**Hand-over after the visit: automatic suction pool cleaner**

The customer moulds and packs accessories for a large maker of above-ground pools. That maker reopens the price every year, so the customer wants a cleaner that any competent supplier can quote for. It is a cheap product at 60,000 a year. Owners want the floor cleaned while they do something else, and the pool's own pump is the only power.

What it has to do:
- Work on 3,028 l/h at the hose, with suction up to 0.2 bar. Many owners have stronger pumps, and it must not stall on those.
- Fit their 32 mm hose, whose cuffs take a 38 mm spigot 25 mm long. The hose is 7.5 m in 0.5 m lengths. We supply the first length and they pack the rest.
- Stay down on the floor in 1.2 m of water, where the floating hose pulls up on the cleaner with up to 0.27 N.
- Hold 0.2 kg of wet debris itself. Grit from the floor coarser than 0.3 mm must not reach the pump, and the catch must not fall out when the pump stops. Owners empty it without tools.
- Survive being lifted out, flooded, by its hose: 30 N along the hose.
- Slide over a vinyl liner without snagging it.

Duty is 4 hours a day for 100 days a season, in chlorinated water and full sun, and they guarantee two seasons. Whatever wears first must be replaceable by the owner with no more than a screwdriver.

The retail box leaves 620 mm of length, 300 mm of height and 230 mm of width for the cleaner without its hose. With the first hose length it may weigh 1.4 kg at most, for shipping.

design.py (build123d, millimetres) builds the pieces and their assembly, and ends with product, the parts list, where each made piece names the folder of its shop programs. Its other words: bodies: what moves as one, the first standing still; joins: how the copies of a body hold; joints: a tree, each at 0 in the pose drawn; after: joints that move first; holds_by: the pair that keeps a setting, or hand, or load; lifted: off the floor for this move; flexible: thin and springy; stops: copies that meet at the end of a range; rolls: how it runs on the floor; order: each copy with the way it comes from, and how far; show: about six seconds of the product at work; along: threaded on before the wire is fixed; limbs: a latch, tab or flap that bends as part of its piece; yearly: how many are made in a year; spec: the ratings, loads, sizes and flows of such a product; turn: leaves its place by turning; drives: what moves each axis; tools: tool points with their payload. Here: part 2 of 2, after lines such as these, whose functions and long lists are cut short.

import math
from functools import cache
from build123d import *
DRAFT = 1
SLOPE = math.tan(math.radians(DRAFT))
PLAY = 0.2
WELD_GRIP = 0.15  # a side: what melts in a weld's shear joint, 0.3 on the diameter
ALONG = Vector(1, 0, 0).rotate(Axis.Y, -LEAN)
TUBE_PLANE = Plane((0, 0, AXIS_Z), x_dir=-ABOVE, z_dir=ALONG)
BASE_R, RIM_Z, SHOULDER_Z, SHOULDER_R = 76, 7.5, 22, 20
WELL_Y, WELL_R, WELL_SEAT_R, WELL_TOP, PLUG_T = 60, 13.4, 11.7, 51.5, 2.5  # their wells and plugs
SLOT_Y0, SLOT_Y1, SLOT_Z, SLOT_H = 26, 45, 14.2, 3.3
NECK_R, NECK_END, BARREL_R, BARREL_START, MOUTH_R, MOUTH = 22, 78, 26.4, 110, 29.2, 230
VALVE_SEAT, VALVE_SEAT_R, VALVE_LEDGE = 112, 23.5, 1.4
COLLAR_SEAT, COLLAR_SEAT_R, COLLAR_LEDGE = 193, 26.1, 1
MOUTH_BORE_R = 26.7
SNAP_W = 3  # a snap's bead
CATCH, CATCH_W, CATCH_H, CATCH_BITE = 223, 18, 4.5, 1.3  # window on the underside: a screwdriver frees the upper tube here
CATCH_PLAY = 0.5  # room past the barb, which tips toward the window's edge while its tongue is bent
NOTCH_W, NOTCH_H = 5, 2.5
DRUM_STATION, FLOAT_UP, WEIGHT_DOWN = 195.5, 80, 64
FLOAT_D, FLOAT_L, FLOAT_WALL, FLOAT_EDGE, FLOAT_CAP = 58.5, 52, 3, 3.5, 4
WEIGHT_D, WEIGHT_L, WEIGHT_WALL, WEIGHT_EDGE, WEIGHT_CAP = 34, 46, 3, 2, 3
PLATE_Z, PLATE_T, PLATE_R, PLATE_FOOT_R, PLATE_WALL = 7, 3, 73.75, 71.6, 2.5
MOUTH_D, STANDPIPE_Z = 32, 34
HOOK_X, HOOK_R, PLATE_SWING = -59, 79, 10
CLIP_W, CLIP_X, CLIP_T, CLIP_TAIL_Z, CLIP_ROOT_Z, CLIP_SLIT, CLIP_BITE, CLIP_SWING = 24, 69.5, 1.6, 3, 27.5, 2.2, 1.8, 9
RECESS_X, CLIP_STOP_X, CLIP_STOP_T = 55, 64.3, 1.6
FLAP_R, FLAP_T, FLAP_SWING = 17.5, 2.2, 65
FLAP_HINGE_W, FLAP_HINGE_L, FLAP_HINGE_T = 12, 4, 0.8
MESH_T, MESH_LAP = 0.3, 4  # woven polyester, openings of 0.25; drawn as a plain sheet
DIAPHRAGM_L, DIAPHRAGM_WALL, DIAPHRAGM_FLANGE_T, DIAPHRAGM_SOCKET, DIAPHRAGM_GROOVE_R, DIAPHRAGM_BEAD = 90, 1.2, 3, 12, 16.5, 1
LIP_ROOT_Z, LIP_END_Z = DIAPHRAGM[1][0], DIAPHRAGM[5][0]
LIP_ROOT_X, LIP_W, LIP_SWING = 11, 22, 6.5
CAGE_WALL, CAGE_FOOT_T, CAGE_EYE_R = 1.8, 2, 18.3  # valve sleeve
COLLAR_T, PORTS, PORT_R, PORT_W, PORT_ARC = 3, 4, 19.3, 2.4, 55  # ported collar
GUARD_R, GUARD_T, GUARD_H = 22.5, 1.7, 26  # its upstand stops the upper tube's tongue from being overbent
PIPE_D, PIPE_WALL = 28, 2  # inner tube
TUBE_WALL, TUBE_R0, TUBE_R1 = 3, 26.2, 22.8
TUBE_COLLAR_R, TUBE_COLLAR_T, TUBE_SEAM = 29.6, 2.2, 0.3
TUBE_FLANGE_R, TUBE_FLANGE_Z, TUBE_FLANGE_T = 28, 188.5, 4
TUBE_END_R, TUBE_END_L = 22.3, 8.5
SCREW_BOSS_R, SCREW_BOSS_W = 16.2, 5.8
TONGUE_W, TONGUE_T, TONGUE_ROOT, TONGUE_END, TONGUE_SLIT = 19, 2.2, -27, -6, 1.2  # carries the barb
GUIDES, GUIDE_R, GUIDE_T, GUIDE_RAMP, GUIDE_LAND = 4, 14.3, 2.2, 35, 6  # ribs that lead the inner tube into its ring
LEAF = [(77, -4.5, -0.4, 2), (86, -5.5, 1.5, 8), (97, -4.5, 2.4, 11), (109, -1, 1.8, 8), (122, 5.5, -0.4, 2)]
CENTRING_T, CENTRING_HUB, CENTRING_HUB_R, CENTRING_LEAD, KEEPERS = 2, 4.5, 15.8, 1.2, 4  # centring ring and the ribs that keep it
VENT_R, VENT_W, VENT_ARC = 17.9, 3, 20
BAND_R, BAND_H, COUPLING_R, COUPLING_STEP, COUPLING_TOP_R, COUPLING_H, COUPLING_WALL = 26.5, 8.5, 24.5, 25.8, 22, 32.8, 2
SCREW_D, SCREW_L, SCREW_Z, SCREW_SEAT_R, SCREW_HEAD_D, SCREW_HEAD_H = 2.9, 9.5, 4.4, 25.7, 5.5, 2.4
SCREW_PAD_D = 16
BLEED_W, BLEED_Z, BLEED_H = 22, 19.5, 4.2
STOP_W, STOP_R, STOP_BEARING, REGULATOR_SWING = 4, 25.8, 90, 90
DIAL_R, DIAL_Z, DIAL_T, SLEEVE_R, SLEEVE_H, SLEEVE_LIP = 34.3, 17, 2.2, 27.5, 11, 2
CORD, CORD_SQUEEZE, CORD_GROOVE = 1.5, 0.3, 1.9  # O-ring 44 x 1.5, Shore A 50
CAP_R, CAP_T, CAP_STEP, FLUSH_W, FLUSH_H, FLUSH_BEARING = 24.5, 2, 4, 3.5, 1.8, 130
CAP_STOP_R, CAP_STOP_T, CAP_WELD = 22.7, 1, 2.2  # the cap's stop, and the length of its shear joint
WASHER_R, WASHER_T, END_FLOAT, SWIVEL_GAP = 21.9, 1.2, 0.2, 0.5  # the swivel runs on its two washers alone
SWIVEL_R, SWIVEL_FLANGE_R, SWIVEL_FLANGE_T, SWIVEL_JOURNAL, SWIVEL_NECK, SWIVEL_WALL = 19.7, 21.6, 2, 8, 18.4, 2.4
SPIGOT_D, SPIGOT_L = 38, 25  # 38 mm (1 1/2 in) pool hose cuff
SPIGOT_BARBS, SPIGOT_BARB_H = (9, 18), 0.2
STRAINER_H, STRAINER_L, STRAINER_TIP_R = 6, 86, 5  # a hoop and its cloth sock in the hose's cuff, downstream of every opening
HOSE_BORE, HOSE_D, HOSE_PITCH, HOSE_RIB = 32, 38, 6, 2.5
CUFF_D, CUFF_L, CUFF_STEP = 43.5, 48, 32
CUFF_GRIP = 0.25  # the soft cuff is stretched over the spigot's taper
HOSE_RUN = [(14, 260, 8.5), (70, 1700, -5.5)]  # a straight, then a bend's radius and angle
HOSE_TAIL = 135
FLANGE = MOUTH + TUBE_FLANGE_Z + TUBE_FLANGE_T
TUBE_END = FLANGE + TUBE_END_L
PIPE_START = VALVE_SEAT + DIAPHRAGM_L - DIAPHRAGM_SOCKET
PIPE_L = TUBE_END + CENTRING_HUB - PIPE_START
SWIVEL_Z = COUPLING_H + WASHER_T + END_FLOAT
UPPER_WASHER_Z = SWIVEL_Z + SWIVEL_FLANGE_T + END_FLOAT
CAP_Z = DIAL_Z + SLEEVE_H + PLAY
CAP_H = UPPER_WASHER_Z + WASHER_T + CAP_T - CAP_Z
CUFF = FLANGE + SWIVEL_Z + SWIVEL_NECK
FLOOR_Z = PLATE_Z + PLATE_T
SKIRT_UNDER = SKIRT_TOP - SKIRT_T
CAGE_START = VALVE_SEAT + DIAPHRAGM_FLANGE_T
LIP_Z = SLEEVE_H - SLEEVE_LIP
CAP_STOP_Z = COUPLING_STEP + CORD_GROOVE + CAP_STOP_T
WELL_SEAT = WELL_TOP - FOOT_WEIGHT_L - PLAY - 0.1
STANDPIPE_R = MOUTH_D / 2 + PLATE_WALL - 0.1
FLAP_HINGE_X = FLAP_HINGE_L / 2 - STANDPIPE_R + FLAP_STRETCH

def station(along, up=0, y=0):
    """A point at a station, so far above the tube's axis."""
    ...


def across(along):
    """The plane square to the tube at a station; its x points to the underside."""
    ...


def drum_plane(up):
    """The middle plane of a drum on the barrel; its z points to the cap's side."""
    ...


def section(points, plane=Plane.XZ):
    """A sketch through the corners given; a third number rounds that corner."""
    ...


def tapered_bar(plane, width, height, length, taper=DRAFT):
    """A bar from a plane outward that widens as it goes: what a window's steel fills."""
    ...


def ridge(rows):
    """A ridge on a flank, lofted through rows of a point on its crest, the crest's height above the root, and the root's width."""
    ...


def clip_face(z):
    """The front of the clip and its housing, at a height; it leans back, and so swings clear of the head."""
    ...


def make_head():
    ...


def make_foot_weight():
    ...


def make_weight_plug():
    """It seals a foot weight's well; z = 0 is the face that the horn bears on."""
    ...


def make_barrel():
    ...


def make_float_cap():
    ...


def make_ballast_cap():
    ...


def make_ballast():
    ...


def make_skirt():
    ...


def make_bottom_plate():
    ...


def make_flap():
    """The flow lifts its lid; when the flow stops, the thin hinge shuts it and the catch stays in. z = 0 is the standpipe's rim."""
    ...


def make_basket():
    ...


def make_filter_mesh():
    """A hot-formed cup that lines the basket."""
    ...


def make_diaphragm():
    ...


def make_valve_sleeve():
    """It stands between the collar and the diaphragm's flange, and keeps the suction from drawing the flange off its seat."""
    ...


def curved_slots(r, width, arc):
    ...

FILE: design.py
def make_ported_collar():
    r, bore = COLLAR_SEAT_R - 0.1, DIAPHRAGM_GROOVE_R
    top, lean = COLLAR_T + GUARD_H, GUARD_H * SLOPE * 0.55
    with BuildPart() as collar:
        revolve(section([(bore + 0.4, 0), (r - 0.3, 0), (r, 0.3), (r - 0.05, COLLAR_T), (GUARD_R, COLLAR_T), (GUARD_R - lean, top - 0.8), (GUARD_R - lean - 0.4, top),
                         (GUARD_R - GUARD_T + lean, top), (GUARD_R - GUARD_T, COLLAR_T), (bore, COLLAR_T), (bore, 0.4)]), Axis.Z)
        extrude(curved_slots(PORT_R, PORT_W, PORT_ARC), COLLAR_T, mode=Mode.SUBTRACT)
    return collar.part


def make_inner_tube():
    with BuildPart() as pipe:
        with BuildSketch():
            Circle(PIPE_D / 2)
            Circle(PIPE_D / 2 - PIPE_WALL, mode=Mode.SUBTRACT)
        extrude(amount=PIPE_L)
    return pipe.part


def make_centring_ring():
    """z = 0 lies on the upper tube's end; the inner tube stands in its hub."""
    hub_r, bore, eye, top = CENTRING_HUB_R, PIPE_D / 2 + PLAY - 0.05, PIPE_D / 2 - PIPE_WALL, CENTRING_HUB + 1.5
    with BuildPart() as ring:
        revolve(section([(bore + CENTRING_LEAD, 0), (TUBE_END_R, 0), (TUBE_END_R - 0.05, CENTRING_T - 0.4), (TUBE_END_R - 0.4, CENTRING_T), (hub_r, CENTRING_T, 0.4), (hub_r - 0.1, top, 0.8),
                         (eye + 0.6, top), (eye, CENTRING_HUB), (bore, CENTRING_HUB), (bore + 0.05, 1.5 * CENTRING_LEAD)]), Axis.Z)
        # vents: they bring the suction to the gap between the tubes, and let its air out
        extrude(curved_slots(VENT_R, VENT_W, VENT_ARC), CENTRING_T, mode=Mode.SUBTRACT)
    return ring.part


# ---------------------------------------------------------------- upper tube, coupling, regulator and swivel

def tube_radius(z):
    return TUBE_R0 + (TUBE_R1 - TUBE_R0) * z / TUBE_FLANGE_Z


def spigot_r(z):
    """The upper tube's spigot, just inside the barrel's socket."""
    return MOUTH_BORE_R - 0.1 + z * (MOUTH_BORE_R - COLLAR_SEAT_R) / (MOUTH - COLLAR_SEAT)


@cache
def tube_without_holes():
    tip, end, flange_top = COLLAR_SEAT + COLLAR_T - MOUTH, TUBE_END - MOUTH, FLANGE - MOUTH
    collar_top, barb_z, thin_z = TUBE_SEAM + TUBE_COLLAR_T, CATCH - MOUTH - CATCH_PLAY, TONGUE_END + TONGUE_SLIT
    root_r, thin_r, ramp_z = spigot_r(barb_z), spigot_r(TONGUE_ROOT) - TONGUE_T, CATCH - MOUTH - CATCH_H + CATCH_PLAY
    with BuildPart() as barb:
        revolve(section([(root_r - 1, ramp_z), (root_r - 0.1, ramp_z), (root_r + CATCH_BITE, barb_z - 0.9), (root_r + CATCH_BITE, barb_z), (root_r - 1, barb_z)]), Axis.Z)
        Box(MOUTH_R, CATCH_W - 1, -2 * tip, align=(Align.MIN, Align.CENTER, Align.CENTER), mode=Mode.INTERSECT)
    with BuildPart() as relief:
        revolve(section([(0, tip), (thin_r + 0.15, tip), (thin_r - 0.15, thin_z), (0, thin_z)]), Axis.Z)
        with BuildSketch(Plane.XY.offset(tip)):
            Rectangle(MOUTH_R, TONGUE_W + 2 * TONGUE_SLIT + 1, align=(Align.MIN, Align.CENTER))
        extrude(amount=-tip, taper=DRAFT, mode=Mode.INTERSECT)
    with BuildPart() as guide:
        start, wall_r = end - GUIDE_LAND - GUIDE_RAMP, TUBE_END_R - 1.5
        extrude(section([(wall_r, start), (wall_r, end), (GUIDE_R, end), (GUIDE_R + 0.1, end - GUIDE_LAND)]), GUIDE_T, both=True)
        with BuildSketch(Plane.XY.offset(end)):
            Rectangle(3 * TUBE_END_R, GUIDE_T)
        extrude(amount=start - end, taper=0.55 * DRAFT, mode=Mode.INTERSECT)
    leaf = ridge([(Vector(-up, math.sqrt(tube_radius(z) ** 2 - up ** 2) + crest, z), crest + 2, width) for z, up, crest, width in LEAF])
    with BuildPart() as tube:
        revolve(section([(0, tip), (spigot_r(tip) - 0.6, tip), (spigot_r(tip), tip + 1), (spigot_r(0), TUBE_SEAM - 0.2), (TUBE_COLLAR_R, TUBE_SEAM),
                         (TUBE_COLLAR_R, collar_top, 0.6), (tube_radius(collar_top), collar_top + 0.25), (TUBE_R1, TUBE_FLANGE_Z - 0.35, 1), (TUBE_FLANGE_R, TUBE_FLANGE_Z, 1), (TUBE_FLANGE_R, flange_top - 0.35),
                         (TUBE_END_R, flange_top), (TUBE_END_R, end - 0.5), (TUBE_END_R - 0.5, end), (0, end)]), Axis.Z)
        add([leaf, leaf.mirror(Plane.XZ)])
        # barb for the barrel's window, and the key for its notch
        add(barb.part)
        with BuildSketch(Plane.XY.offset(TUBE_SEAM + 0.5)):
            with Locations((0, 1 - MOUTH_BORE_R)):
                Rectangle(NOTCH_W - 2 * PLAY, MOUTH_R - MOUTH_BORE_R + 0.6, align=(Align.CENTER, Align.MAX))
        extrude(amount=-NOTCH_H)
        revolve(section([(0, tip), (tube_radius(tip) - TUBE_WALL, tip), (tube_radius(end) - TUBE_WALL, end), (0, end)]), Axis.Z, mode=Mode.SUBTRACT)
        add(relief.part, mode=Mode.SUBTRACT)
        with PolarLocations(0, GUIDES, 180 / GUIDES):
            add(guide.part)
        # bosses for the coupling's screws
        with BuildSketch(Plane.XY.offset(end)):
            with Locations(*[(0, side * (SCREW_BOSS_R + TUBE_END_R - 1) / 2) for side in (1, -1)]):
                Rectangle(SCREW_BOSS_W, TUBE_END_R - 1 - SCREW_BOSS_R)
        extrude(amount=SCREW_Z - TUBE_END_L - SCREW_BOSS_W / 2, taper=DRAFT)
    return tube.part


def make_upper_tube():
    with BuildPart() as tube:
        add(tube_without_holes())
        with BuildSketch(Plane.XZ):
            with Locations((0, FLANGE - MOUTH + SCREW_Z)):
                Circle(SCREW_D * 0.4)
        extrude(amount=TUBE_END_R + 0.5, both=True, mode=Mode.SUBTRACT)
        # the slit round the tongue; its ends are round, and stop well short of the spigot's tip
        with BuildSketch(Plane.YZ):
            top = TONGUE_END + TONGUE_SLIT - 0.1
            with Locations(*[(side * (TONGUE_W + TONGUE_SLIT) / 2, (TONGUE_ROOT + top) / 2) for side in (1, -1)]):
                SlotOverall(top - TONGUE_ROOT, TONGUE_SLIT, rotation=90)
            with Locations((0, TONGUE_END)):
                Rectangle(TONGUE_W + TONGUE_SLIT, top - TONGUE_END, align=(Align.CENTER, Align.MIN))
        extrude(amount=MOUTH_R, mode=Mode.SUBTRACT)
    return tube.part


@cache
def coupling_without_holes():
    bore, top_bore, roof = TUBE_END_R + PLAY, COUPLING_TOP_R - COUPLING_WALL, COUPLING_STEP - COUPLING_WALL
    weld_r, weld_z = COUPLING_TOP_R + 0.1 + WELD_GRIP, CAP_STOP_Z + CAP_WELD
    with BuildPart() as pads:
        with BuildSketch(Plane.XZ):
            with Locations((0, SCREW_Z)):
                Circle(SCREW_PAD_D / 2)
        extrude(amount=BAND_R, both=True)
        revolve(section([(COUPLING_R - 1, 1), (BAND_R, 1), (BAND_R, BAND_H), (COUPLING_R + 0.3, SCREW_Z + SCREW_PAD_D / 2 + 0.5), (COUPLING_R - 1, SCREW_Z + SCREW_PAD_D / 2 + 0.5)]), Axis.Z, mode=Mode.INTERSECT)
    with BuildPart() as coupling:
        revolve(section([(bore + 0.6, 0), (BAND_R, 0), (BAND_R, BAND_H, 0.6), (COUPLING_R, BAND_H + 0.3), (COUPLING_R, COUPLING_STEP - 0.7), (COUPLING_R - 0.5, COUPLING_STEP - 0.2), (COUPLING_TOP_R, COUPLING_STEP),
                         (COUPLING_TOP_R, CAP_STOP_Z - CAP_STOP_T), (CAP_STOP_R, CAP_STOP_Z - CAP_STOP_T + 0.1), (CAP_STOP_R, CAP_STOP_Z), (weld_r, CAP_STOP_Z), (weld_r, weld_z), (COUPLING_TOP_R, weld_z + 0.25),
                         (COUPLING_TOP_R, COUPLING_H - 0.3), (COUPLING_TOP_R - 0.3, COUPLING_H), (top_bore + 0.2, COUPLING_H), (top_bore - 0.1, COUPLING_H - 0.4), (top_bore, roof), (bore - 0.2, roof), (bore + 0.1, 0.6)]), Axis.Z)
        # the band swells round each screw
        add(pads.part)
        # ribs that hold the centring ring down
        with BuildSketch(Plane.XY.offset(roof + 0.5)):
            with PolarLocations(top_bore + 1.6, KEEPERS, 180 / KEEPERS):
                Rectangle(2.8, 1.8)
        extrude(amount=TUBE_END_L + CENTRING_T + PLAY - roof - 0.5, taper=DRAFT)
        # the regulator's stop, under its ring
        low, high = DIAL_Z + 0.3, DIAL_Z + LIP_Z - 0.8
        extrude(section([(COUPLING_R - 1, low), (STOP_R, low), (STOP_R, high), (COUPLING_R - 1, high)], Plane.XZ.rotated((0, 0, STOP_BEARING))), STOP_W / 2, both=True)
    return coupling.part


def make_coupling():
    with BuildPart() as coupling:
        add(coupling_without_holes())
        # the bleed port
        add(tapered_bar(Plane((0, 4 - COUPLING_TOP_R, BLEED_Z + BLEED_H / 2), x_dir=(1, 0, 0), z_dir=(0, -1, 0)), BLEED_W, BLEED_H - 0.3, 10), mode=Mode.SUBTRACT)
        with Locations(*[Plane((0, side * BAND_R, SCREW_Z), z_dir=(0, side, 0)) for side in (1, -1)]):
            CounterBoreHole(SCREW_D / 2 + 0.15, SCREW_HEAD_D / 2 + 0.35, BAND_R - SCREW_SEAT_R, 6)
    return coupling.part


def regulator_window(length=12):
    return tapered_bar(Plane((COUPLING_R - 4, 0, BLEED_Z - DIAL_Z + BLEED_H / 2), x_dir=(0, 1, 0), z_dir=(1, 0, 0)), BLEED_W, BLEED_H - 0.3, length)


@cache
def ring_without_window():
    bore, lip_r = COUPLING_R + PLAY, COUPLING_TOP_R + CORD - CORD_SQUEEZE
    spare = math.degrees(math.asin(STOP_W / 2 / bore))
    with BuildPart() as ring:
        revolve(section([(bore + 0.4, 0), (DIAL_R, 0, 0.6), (DIAL_R - 0.05, DIAL_T, 0.6), (SLEEVE_R, DIAL_T, 0.8), (SLEEVE_R - 0.15, SLEEVE_H, 2.5), (lip_r, SLEEVE_H), (lip_r, LIP_Z + 0.3), (lip_r + 0.4, LIP_Z), (bore, LIP_Z), (bore + 0.12, 0.3)]), Axis.Z)
        # the track of the coupling's stop
        track = section([(bore - 0.5, 0), (STOP_R + PLAY + 0.15, 0), (STOP_R + PLAY, LIP_Z), (bore - 0.5, LIP_Z)], Plane.XZ.rotated((0, 0, STOP_BEARING - spare)))
        revolve(track, Axis.Z, REGULATOR_SWING + 2 * spare, mode=Mode.SUBTRACT)
    return ring.part


def make_regulator_ring():
    with BuildPart() as ring:
        add(ring_without_window())
        add(regulator_window(), mode=Mode.SUBTRACT)
    return ring.part


def flush_port(length=6):
    """A small window through which the pool's water rinses the swivel's washers."""
    return tapered_bar(Plane((COUPLING_TOP_R - 1, 0, CAP_STEP + 0.8 + FLUSH_H / 2), x_dir=(0, 1, 0), z_dir=(1, 0, 0)), FLUSH_W, FLUSH_H, length)


@cache
def cap_without_port():
    bore, roof, eye, stop = COUPLING_TOP_R + 0.1, CAP_H - CAP_T, SWIVEL_R + SWIVEL_GAP, CAP_STOP_Z - CAP_Z
    with BuildPart() as cap:
        revolve(section([(CAP_STOP_R + 0.4, 0), (CAP_R + 0.15, 0), (CAP_R + 0.1, CAP_STEP), (CAP_R - 0.15, CAP_STEP), (CAP_R - 0.25, CAP_H, 1.8), (eye + 0.05, CAP_H), (eye, roof + 0.3), (eye + 0.3, roof),
                         (bore - 0.08, roof), (bore + 0.01, stop + 0.2), (bore + 0.2, stop), (CAP_STOP_R + 0.3, stop)]), Axis.Z)
    return cap.part


def make_swivel_cap():
    with BuildPart() as cap:
        add(cap_without_port())
        add(flush_port(), mode=Mode.SUBTRACT)
    return cap.part


def make_thrust_washer():
    with BuildPart() as washer:
        with BuildSketch():
            Circle(WASHER_R)
            Circle(SWIVEL_R + PLAY + 0.05, mode=Mode.SUBTRACT)
        extrude(amount=WASHER_T)
    return washer.part


def make_swivel():
    """z = 0 is the underside of its flange."""
    top, root_r, bore = SWIVEL_NECK + SPIGOT_L, SPIGOT_D / 2 + 0.1, SWIVEL_R - SWIVEL_WALL
    tail_r, land_z = COUPLING_TOP_R - COUPLING_WALL - SWIVEL_GAP - 0.1, -WASHER_T - END_FLOAT
    barbs = [(root_r - (h + up) * SLOPE + out, SWIVEL_NECK + h + up) for h in SPIGOT_BARBS for up, out in ((-0.5, 0), (0, SPIGOT_BARB_H), (SNAP_W, 0))]
    with BuildPart() as swivel:
        revolve(section([(bore + 0.5, -SWIVEL_JOURNAL), (tail_r - 0.5, -SWIVEL_JOURNAL), (tail_r - 0.1, 0.6 - SWIVEL_JOURNAL), (tail_r, land_z - 0.5), (SWIVEL_R + 0.03, land_z), (SWIVEL_R + 0.05, 0),
                         (SWIVEL_FLANGE_R, 0), (SWIVEL_FLANGE_R - 0.04, SWIVEL_FLANGE_T), (SWIVEL_R + 0.05, SWIVEL_FLANGE_T), (SWIVEL_R - 0.15, SWIVEL_NECK),
                         (root_r, SWIVEL_NECK), *barbs, (root_r - SPIGOT_L * SLOPE, top - 1), (root_r - 1, top), (bore - 0.8, top), (bore + 0.05, 0.5 - SWIVEL_JOURNAL)]), Axis.Z)
    return swivel.part


def strainer_sock(depth):
    """The corners of the strainer's sock, a depth inside its skin; z = 0 is the spigot's end."""
    r = HOSE_BORE / 2 - depth
    return [(r, 1), (r - 0.1, STRAINER_H), (STRAINER_TIP_R - depth, STRAINER_L - depth), (0, STRAINER_L - depth)]


def make_strainer_cloth():
    """The flow fills it like a sock, so it needs no cage."""
    with BuildPart() as cloth:
        revolve(section(strainer_sock(0) + strainer_sock(MESH_T)[::-1]), Axis.Z)
    return cloth.part


def make_strainer_hoop():
    """It carries on the spigot's taper, and the cuff grips it alike."""
    r, bore = SPIGOT_D / 2 + 0.1 - SPIGOT_L * SLOPE, HOSE_BORE / 2
    with BuildPart() as hoop:
        revolve(section([(bore + 0.3, 0), (r - 0.5, 0), (r, 0.6), (r - 0.1, STRAINER_H - 0.8), (r - 0.8, STRAINER_H), (bore - 0.1, STRAINER_H), (bore, 1)]), Axis.Z)
    return hoop.part


# ---------------------------------------------------------------- bought parts

def make_screw():
    """Pan head thread-forming screw 2.9 x 9.5 with a cross recess."""
    r, head = SCREW_D / 2, SCREW_HEAD_D / 2
    with BuildPart() as screw:
        revolve(section([(0, -SCREW_L), (0.3, -SCREW_L), (r, 2.3 - SCREW_L), (r, 0), (head, 0), (head, SCREW_HEAD_H, 1.2), (0, SCREW_HEAD_H)]), Axis.Z)
        for plane in (Plane.XZ, Plane.YZ):
            extrude(section([(-1.5, SCREW_HEAD_H), (-0.5, 0.7), (0.5, 0.7), (1.5, SCREW_HEAD_H)], plane), 0.35, both=True, mode=Mode.SUBTRACT)
    return screw.part


def make_friction_ring():
    """O-ring 44 x 1.5, Shore A 50."""
    with BuildPart() as ring:
        Torus(COUPLING_TOP_R + CORD / 2, CORD / 2)
    return ring.part


def make_hose():
    """A length of corrugated pool hose: a socket cuff at this end, a plug cuff at the other."""
    root_r, cuff_r, plug_r = HOSE_D / 2 - HOSE_RIB + 0.5, CUFF_D / 2, SPIGOT_D / 2
    socket_r = plug_r + 0.1 - CUFF_GRIP
    with BuildLine(Plane.XZ) as run:
        leg = Line((0, CUFF_L), (0, CUFF_L + HOSE_RUN[0][0]))
        for (_, radius, angle), straight in zip(HOSE_RUN, [HOSE_RUN[1][0], HOSE_TAIL]):
            bend = JernArc(leg @ 1, leg % 1, radius, angle)
            leg = Line(bend @ 1, bend @ 1 + (bend % 1) * straight)
    path = run.wire()
    places = [Plane(path.position_at(s, PositionMode.LENGTH), x_dir=(0, 1, 0), z_dir=path.tangent_at(s, PositionMode.LENGTH)) for s in [HOSE_PITCH * (k + 0.6) for k in range(int(path.length / HOSE_PITCH))]]
    rib = revolve(section([(root_r - 0.5, -HOSE_RIB), (HOSE_D / 2, -HOSE_RIB + 0.5, 1.7), (HOSE_D / 2, HOSE_RIB - 0.5, 1.7), (root_r - 0.5, HOSE_RIB)]), Axis.Z)
    plug = revolve(section([(HOSE_BORE / 2, 0), (cuff_r, 0, 1), (cuff_r, CUFF_L - CUFF_STEP, 1), (plug_r + 0.1, CUFF_L - CUFF_STEP), (plug_r - 0.5, CUFF_L - 4), (HOSE_BORE / 2, CUFF_L - 4)]), Axis.Z)
    with BuildPart() as hose:
        with BuildSketch(Plane.XY.offset(CUFF_L)):
            Circle(root_r)
            Circle(HOSE_BORE / 2, mode=Mode.SUBTRACT)
        sweep(path=path)
        with Locations(*places):
            add(rib)
        revolve(section([(plug_r + 0.6, 0), (cuff_r + 0.2, 0, 0.6), (cuff_r - 0.5, CUFF_STEP - 1), (cuff_r, CUFF_STEP + 0.5), (cuff_r - 0.3, CUFF_L, 1.5), (HOSE_BORE / 2, CUFF_L), (HOSE_BORE / 2, CUFF_STEP + 2),
                         (socket_r - CUFF_STEP * SLOPE, CUFF_STEP), (socket_r, 0.6)]), Axis.Z)
        with Locations(Plane(path @ 1, x_dir=(0, 1, 0), z_dir=path % 1)):
            add(plug)
    return hose.part

if __name__ == "__main__":
    on_barrel, on_flange = TUBE_PLANE.location, across(FLANGE).location
    washer, screw, weight, plug = make_thrust_washer(), make_screw(), make_foot_weight(), make_weight_plug()
    assembly = Compound(children=[
        Location() * make_head(),  # Head-1
        on_barrel * make_barrel(),  # Barrel-1
        on_barrel * drum_plane(FLOAT_UP).offset(FLOAT_L / 2 - FLOAT_CAP).location * make_float_cap(),  # Float cap-1
        on_barrel * drum_plane(-WEIGHT_DOWN).offset(WEIGHT_WALL - WEIGHT_L / 2).location * make_ballast(),  # Ballast-1
        on_barrel * drum_plane(-WEIGHT_DOWN).offset(WEIGHT_L / 2 - WEIGHT_CAP).location * make_ballast_cap(),  # Ballast cap-1
        *[Location((0, side * WELL_Y, WELL_SEAT)) * weight for side in (1, -1)],  # Foot weight
        *[Location((0, side * WELL_Y, WELL_SEAT - PLUG_T)) * plug for side in (1, -1)],  # Weight plug
        Location() * make_skirt(),  # Skirt-1
        Location() * make_bottom_plate(),  # Bottom plate-1
        Location((0, 0, STANDPIPE_Z)) * make_flap(),  # Flap-1
        Location((0, 0, FLOOR_Z)) * make_basket(),  # Basket-1
        Location((0, 0, FLOOR_Z)) * make_filter_mesh(),  # Filter mesh-1
        across(VALVE_SEAT).location * make_diaphragm(),  # Diaphragm-1
        across(CAGE_START).location * make_valve_sleeve(),  # Valve sleeve-1
        across(COLLAR_SEAT).location * make_ported_collar(),  # Ported collar-1
        across(PIPE_START).location * make_inner_tube(),  # Inner tube-1
        across(MOUTH).location * make_upper_tube(),  # Upper tube-1
        across(TUBE_END).location * make_centring_ring(),  # Centring ring-1
        on_flange * make_coupling(),  # Coupling-1
        on_flange * Location((0, 0, DIAL_Z)) * make_regulator_ring(),  # Regulator ring-1
        on_flange * Location((0, 0, COUPLING_STEP + CORD_GROOVE / 2)) * make_friction_ring(),  # Friction ring-1
        *[on_flange * Location((0, 0, z)) * washer for z in (COUPLING_H, UPPER_WASHER_Z)],  # Thrust washer
        on_flange * Location((0, 0, SWIVEL_Z)) * make_swivel(),  # Swivel-1
        on_flange * Location((0, 0, CAP_Z), (0, 0, FLUSH_BEARING)) * make_swivel_cap(),  # Swivel cap-1
        *[on_flange * Location((0, side * SCREW_SEAT_R, SCREW_Z), (-side * 90, 0, 0)) * screw for side in (1, -1)],  # Screw
        across(CUFF + SPIGOT_L).location * make_strainer_cloth(),  # Strainer cloth-1
        across(CUFF + SPIGOT_L).location * make_strainer_hoop(),  # Strainer hoop-1
        across(CUFF).location * make_hose(),  # Hose-1
    ])

WHITE, BLUE = "#f2f2f4 plastic", "#0a46d2 plastic"
TUBE_AXIS, LEFT, UP, DOWN = list(ALONG), [0, 1, 0], [0, 0, 1], [0, 0, -1]
HOOK_LINE = [HOOK_X, 0, SLOT_Z]
PULSE_HZ, STEP, PULSES = 3, 17, 14  # 3 m a minute


def down_the_tube(copy, travel):
    return {"put": [copy], "from": TUBE_AXIS, "travel": travel}


def pulse(count):
    """The valve shuts and the halted water jerks the cleaner a step; then it opens again."""
    def drift(share):
        return {"swivel": 360 * share, "skirt": 25 * math.sin(2 * math.pi * share)}

    shut = {"roll": STEP * count, "upper valve lip": LIP_SWING, "lower valve lip": LIP_SWING, "flap": FLAP_SWING / 3, **drift((count - 0.5) / PULSES)}
    opened = {"upper valve lip": 0, "lower valve lip": 0, "flap": FLAP_SWING, **drift(count / PULSES)}
    return [{"move": move, "seconds": 0.5 / PULSE_HZ, "steady": True} for move in (shut, opened)]


product = {
    "name": "Automatic suction pool cleaner",
    "yearly": 60000,
    "pieces": {  # all PP is UV-stabilised
        "Head": {"folder": "head", "material": "PP", "finish": WHITE},
        "Barrel": {"folder": "barrel", "material": "PP", "finish": WHITE},
        "Float cap": {"folder": "float_cap", "material": "PP", "finish": WHITE},
        "Ballast": {"folder": "ballast", "material": "mild steel S235", "finish": "zinc steel"},
        "Ballast cap": {"folder": "ballast_cap", "material": "PP", "finish": WHITE},
        "Foot weight": {"folder": "foot_weight", "material": "mild steel S235", "finish": "zinc steel"},
        "Weight plug": {"folder": "weight_plug", "material": "PP", "finish": WHITE},
        "Skirt": {"folder": "skirt", "material": "TPU", "finish": BLUE},
        "Bottom plate": {"folder": "bottom_plate", "material": "PP", "finish": WHITE},
        "Flap": {"folder": "flap", "material": "TPU", "finish": BLUE},
        "Basket": {"folder": "basket", "material": "PP", "finish": WHITE},
        "Filter mesh": {"folder": "filter_mesh", "material": "fabric", "finish": WHITE},
        "Diaphragm": {"folder": "diaphragm", "material": "silicone", "finish": "#e6c84a plastic"},
        "Valve sleeve": {"folder": "valve_sleeve", "material": "PP", "finish": WHITE},
        "Ported collar": {"folder": "ported_collar", "material": "PP", "finish": WHITE},
        "Inner tube": {"folder": "inner_tube", "material": "PVC", "finish": "grey plastic"},
        "Upper tube": {"folder": "upper_tube", "material": "PP", "finish": WHITE},
        "Centring ring": {"folder": "centring_ring", "material": "PP", "finish": WHITE},
        "Coupling": {"folder": "coupling", "material": "PP", "finish": BLUE},
        "Regulator ring": {"folder": "regulator_ring", "material": "PP", "finish": BLUE},
        "Thrust washer": {"folder": "thrust_washer", "material": "HDPE", "finish": WHITE},
        "Swivel": {"folder": "swivel", "material": "PP", "finish": BLUE},
        "Swivel cap": {"folder": "swivel_cap", "material": "PP", "finish": BLUE},
        "Strainer cloth": {"folder": "strainer_cloth", "material": "fabric", "finish": WHITE},
        "Strainer hoop": {"folder": "strainer_hoop", "material": "PP", "finish": WHITE},
        "Friction ring": {"bought": "ORING 44x1.5", "material": "rubber EPDM"},
        "Screw": {"bought": "TAPPING 2.9x9.5", "material": "stainless steel 316", "finish": "stainless steel"},
        "Hose": {"bought": "corrugated pool cleaner hose 32 mm, 0.5 m length with 38 mm cuffs", "material": "LDPE", "finish": WHITE, "grams": 135, "flexible": True},
    },
    "bodies": {
        "cleaner": ["Head-1"],
        "skirt": ["Skirt-1"],
        "debris compartment": ["Bottom plate-1", "Flap-1", "Basket-1", "Filter mesh-1"],
        "regulator": ["Regulator ring-1"],
        "hose": ["Swivel-1", "Strainer cloth-1", "Strainer hoop-1", "Hose-1"],
    },
    "joins": [
        ["Barrel-1", "Head-1", "weld"],
        # ultrasonic, with the horn on the cap or plug; each is tested for leaks
        ["Float cap-1", "Barrel-1", "weld"],
        ["Ballast cap-1", "Barrel-1", "weld"],
        ["Weight plug-1", "Head-1", "weld"],
        ["Weight plug-2", "Head-1", "weld"],
        ["Flap-1", "Bottom plate-1", "press"],
        ["Basket-1", "Filter mesh-1", "overmould"],
        ["Diaphragm-1", "Barrel-1", "press"],
        ["Basket-1", "Bottom plate-1", "snap"],
        ["Inner tube-1", "Diaphragm-1", "press"],
        ["Ported collar-1", "Diaphragm-1", "snap"],
        ["Upper tube-1", "Barrel-1", "snap"],
        ["Swivel cap-1", "Coupling-1", "weld"],  # spin welded down to its stop
        ["Strainer hoop-1", "Strainer cloth-1", "overmould"],
        ["Strainer hoop-1", "Hose-1", "press"],
        ["Hose-1", "Swivel-1", "press"],
    ],
    "joints": [
        {"name": "swivel", "type": "hinge", "on": "cleaner", "moves": "hose", "at": list(station(FLANGE + SWIVEL_Z)), "axis": TUBE_AXIS, "holds_by": "load"},
        {"name": "regulator", "type": "hinge", "on": "cleaner", "moves": "regulator", "at": list(station(FLANGE + DIAL_Z)), "axis": list(-ALONG), "range": [0, REGULATOR_SWING], "holds_by": ["Friction ring-1", "Regulator ring-1"]},
        {"name": "skirt", "type": "hinge", "on": "cleaner", "moves": "skirt", "at": [0, 0, SKIRT_UNDER], "axis": [0, 0, 1], "holds_by": "load"},
        # the plate is no captive hinge: from the end of this swing it is drawn forward off its hooks and comes right out
        {"name": "bottom plate", "type": "hinge", "on": "cleaner", "moves": "debris compartment", "at": HOOK_LINE, "axis": LEFT, "range": [0, PLATE_SWING], "after": {"clip": CLIP_SWING},
         "holds_by": ["clip", "Head-1"], "lifted": True},
    ],
    "stops": [
        {"joint": "regulator", "at": 0, "between": ["Regulator ring-1", "Coupling-1"]},
        {"joint": "regulator", "at": REGULATOR_SWING, "between": ["Regulator ring-1", "Coupling-1"]},
        {"joint": "bottom plate", "at": 0, "between": ["Bottom plate-1", "Head-1"]},
        {"joint": "bottom plate", "at": PLATE_SWING, "between": ["Bottom plate-1", "Head-1"]},
    ],
    "limbs": [
        {"name": "clip", "of": "Bottom plate-1", "box": [[CLIP_STOP_X + 1, -CLIP_W / 2 - 0.5, 0], [BASE_R + 1, CLIP_W / 2 + 0.5, CLIP_ROOT_Z - 1]],
         "at": [clip_face(CLIP_ROOT_Z) - CLIP_T / 2, 0, CLIP_ROOT_Z], "axis": LEFT, "range": [0, CLIP_SWING]},
        {"name": "flap", "of": "Flap-1", "box": [[FLAP_HINGE_X, -STANDPIPE_R, -PLAY], [STANDPIPE_R, STANDPIPE_R, FLAP_T + 1]], "at": [FLAP_HINGE_X, 0, STANDPIPE_Z + FLAP_HINGE_T], "axis": [0, -1, 0], "range": [0, FLAP_SWING]},
        # the diaphragm's whole waist flattens
        *[{"name": name, "of": "Diaphragm-1", "box": [[min(side, side * CAGE_EYE_R), -LIP_W / 2, LIP_ROOT_Z], [max(side, side * CAGE_EYE_R), LIP_W / 2, LIP_END_Z]],
           "at": list(station(VALVE_SEAT + LIP_ROOT_Z, -side * LIP_ROOT_X)), "axis": [0, -side, 0], "range": [0, LIP_SWING]}
          for name, side in (("upper valve lip", -1), ("lower valve lip", 1))],
    ],
    "order": [
        {"put": ["Head-1"]},
        {"put": ["Foot weight-1", "Foot weight-2"], "from": DOWN, "travel": 50},
        {"put": ["Weight plug-1", "Weight plug-2"], "from": DOWN, "travel": 20},
        down_the_tube("Barrel-1", 70),
        {"put": ["Ballast-1"], "from": LEFT, "travel": 50},
        {"put": ["Ballast cap-1", "Float cap-1"], "from": LEFT, "travel": 15},
        {"group": "valve", "steps": [{"put": ["Diaphragm-1"]}, down_the_tube("Valve sleeve-1", 90), down_the_tube("Ported collar-1", 15), down_the_tube("Inner tube-1", 20)]},
        down_the_tube("@valve", 120),
        down_the_tube("Upper tube-1", 240),
        down_the_tube("Centring ring-1", 15),
        {"group": "coupling", "steps": [{"put": ["Coupling-1"]}, down_the_tube("Friction ring-1", 12), down_the_tube("Regulator ring-1", 22), down_the_tube("Thrust washer-1", 8), down_the_tube("Swivel-1", 15),
                                        down_the_tube("Thrust washer-2", 50), down_the_tube("Swivel cap-1", 55)]},
        down_the_tube("@coupling", 20),
        {"put": ["Screw-1"], "from": LEFT, "travel": 15},
        {"put": ["Screw-2"], "from": [0, -1, 0], "travel": 15},
        {"put": ["Skirt-1"], "from": DOWN, "travel": 20},
        {"group": "basket", "steps": [{"put": ["Filter mesh-1"]}, {"put": ["Basket-1"], "from": UP, "travel": 70}]},
        {"group": "debris compartment", "steps": [{"put": ["Bottom plate-1"]}, {"put": ["Flap-1"], "from": UP, "travel": 15}, {"put": ["@basket"], "from": UP, "travel": 35}]},
        {"put": ["@debris compartment"], "turn": {"at": HOOK_LINE, "axis": LEFT, "angle": PLATE_SWING}, "path": [[9, 0, -1.6], [0, 0, -90]]},
        {"group": "strainer", "steps": [{"put": ["Strainer cloth-1"]}, down_the_tube("Strainer hoop-1", 90)]},
        {"group": "hose", "steps": [{"put": ["Hose-1"]}, {"put": ["@strainer"], "from": list(-ALONG), "travel": 115}]},
        down_the_tube("@hose", 35),
    ],
    "show": [{"move": {"regulator": REGULATOR_SWING}, "seconds": 0.8}, {"move": {"regulator": REGULATOR_SWING * 0.6, "flap": FLAP_SWING}, "seconds": 0.4},
             *[move for k in range(PULSES) for move in pulse(k + 1)], {"move": {"flap": 0}, "seconds": 0.3}],
    "rolls": {"along": [1, 0, 0], "wheels": []},  # nothing rolls: it slides on its foot in steps, on a random path
    # No motor, board or cable: the pool's pump (3,028 l/h or more) drives it through the hose. The water runs under the skirt, through the foot's notches,
    # up the standpipe, through flap, mesh, diaphragm, inner tube, swivel and strainer. The centring ring's vents and the collar's ports bring the suction to the diaphragm's outside.
    # At 0.55 l/s, two thirds of the least flow, the throat lies 2 kPa under that chamber and its lips meet; the halted water then opens them again.
    "drives": [],
    "tools": [{"on": "Bottom plate-1", "at": [0, 0, PLATE_Z], "payload_kg": 0.2}],  # the mouth, and a basket of wet debris, an estimate
    # Float, ballast and the two foot weights trim it under water: flooded, it rests on its runners with 1.4 N, from no lift of the hose up to 0.3 N.
    # Dry, it tips forward onto the ballast's drum.
    "spec": {
        "grams": 1160,
        "size": [None, 200, None],
        "loads": [{"on": "Swivel-1", "newtons": 30, "way": TUBE_AXIS}],  # the flooded cleaner, lifted out by its hose
        # through the mouth, and through the regulator's port; the 0.2 bar is suction, not pressure
        "flows": [{"of": "water", "bar": 0.2, "in": [0, 0, FLOOR_Z], "out": list(station(CUFF + CUFF_L)), "open": {"flap": FLAP_SWING}, "bore": 10},
                  {"of": "water", "bar": 0.2, "in": list(station(FLANGE + BLEED_Z + BLEED_H / 2, y=-COUPLING_R)), "out": list(station(CUFF + CUFF_L)), "open": {"regulator": REGULATOR_SWING}, "bore": 3.5}],
    },
}
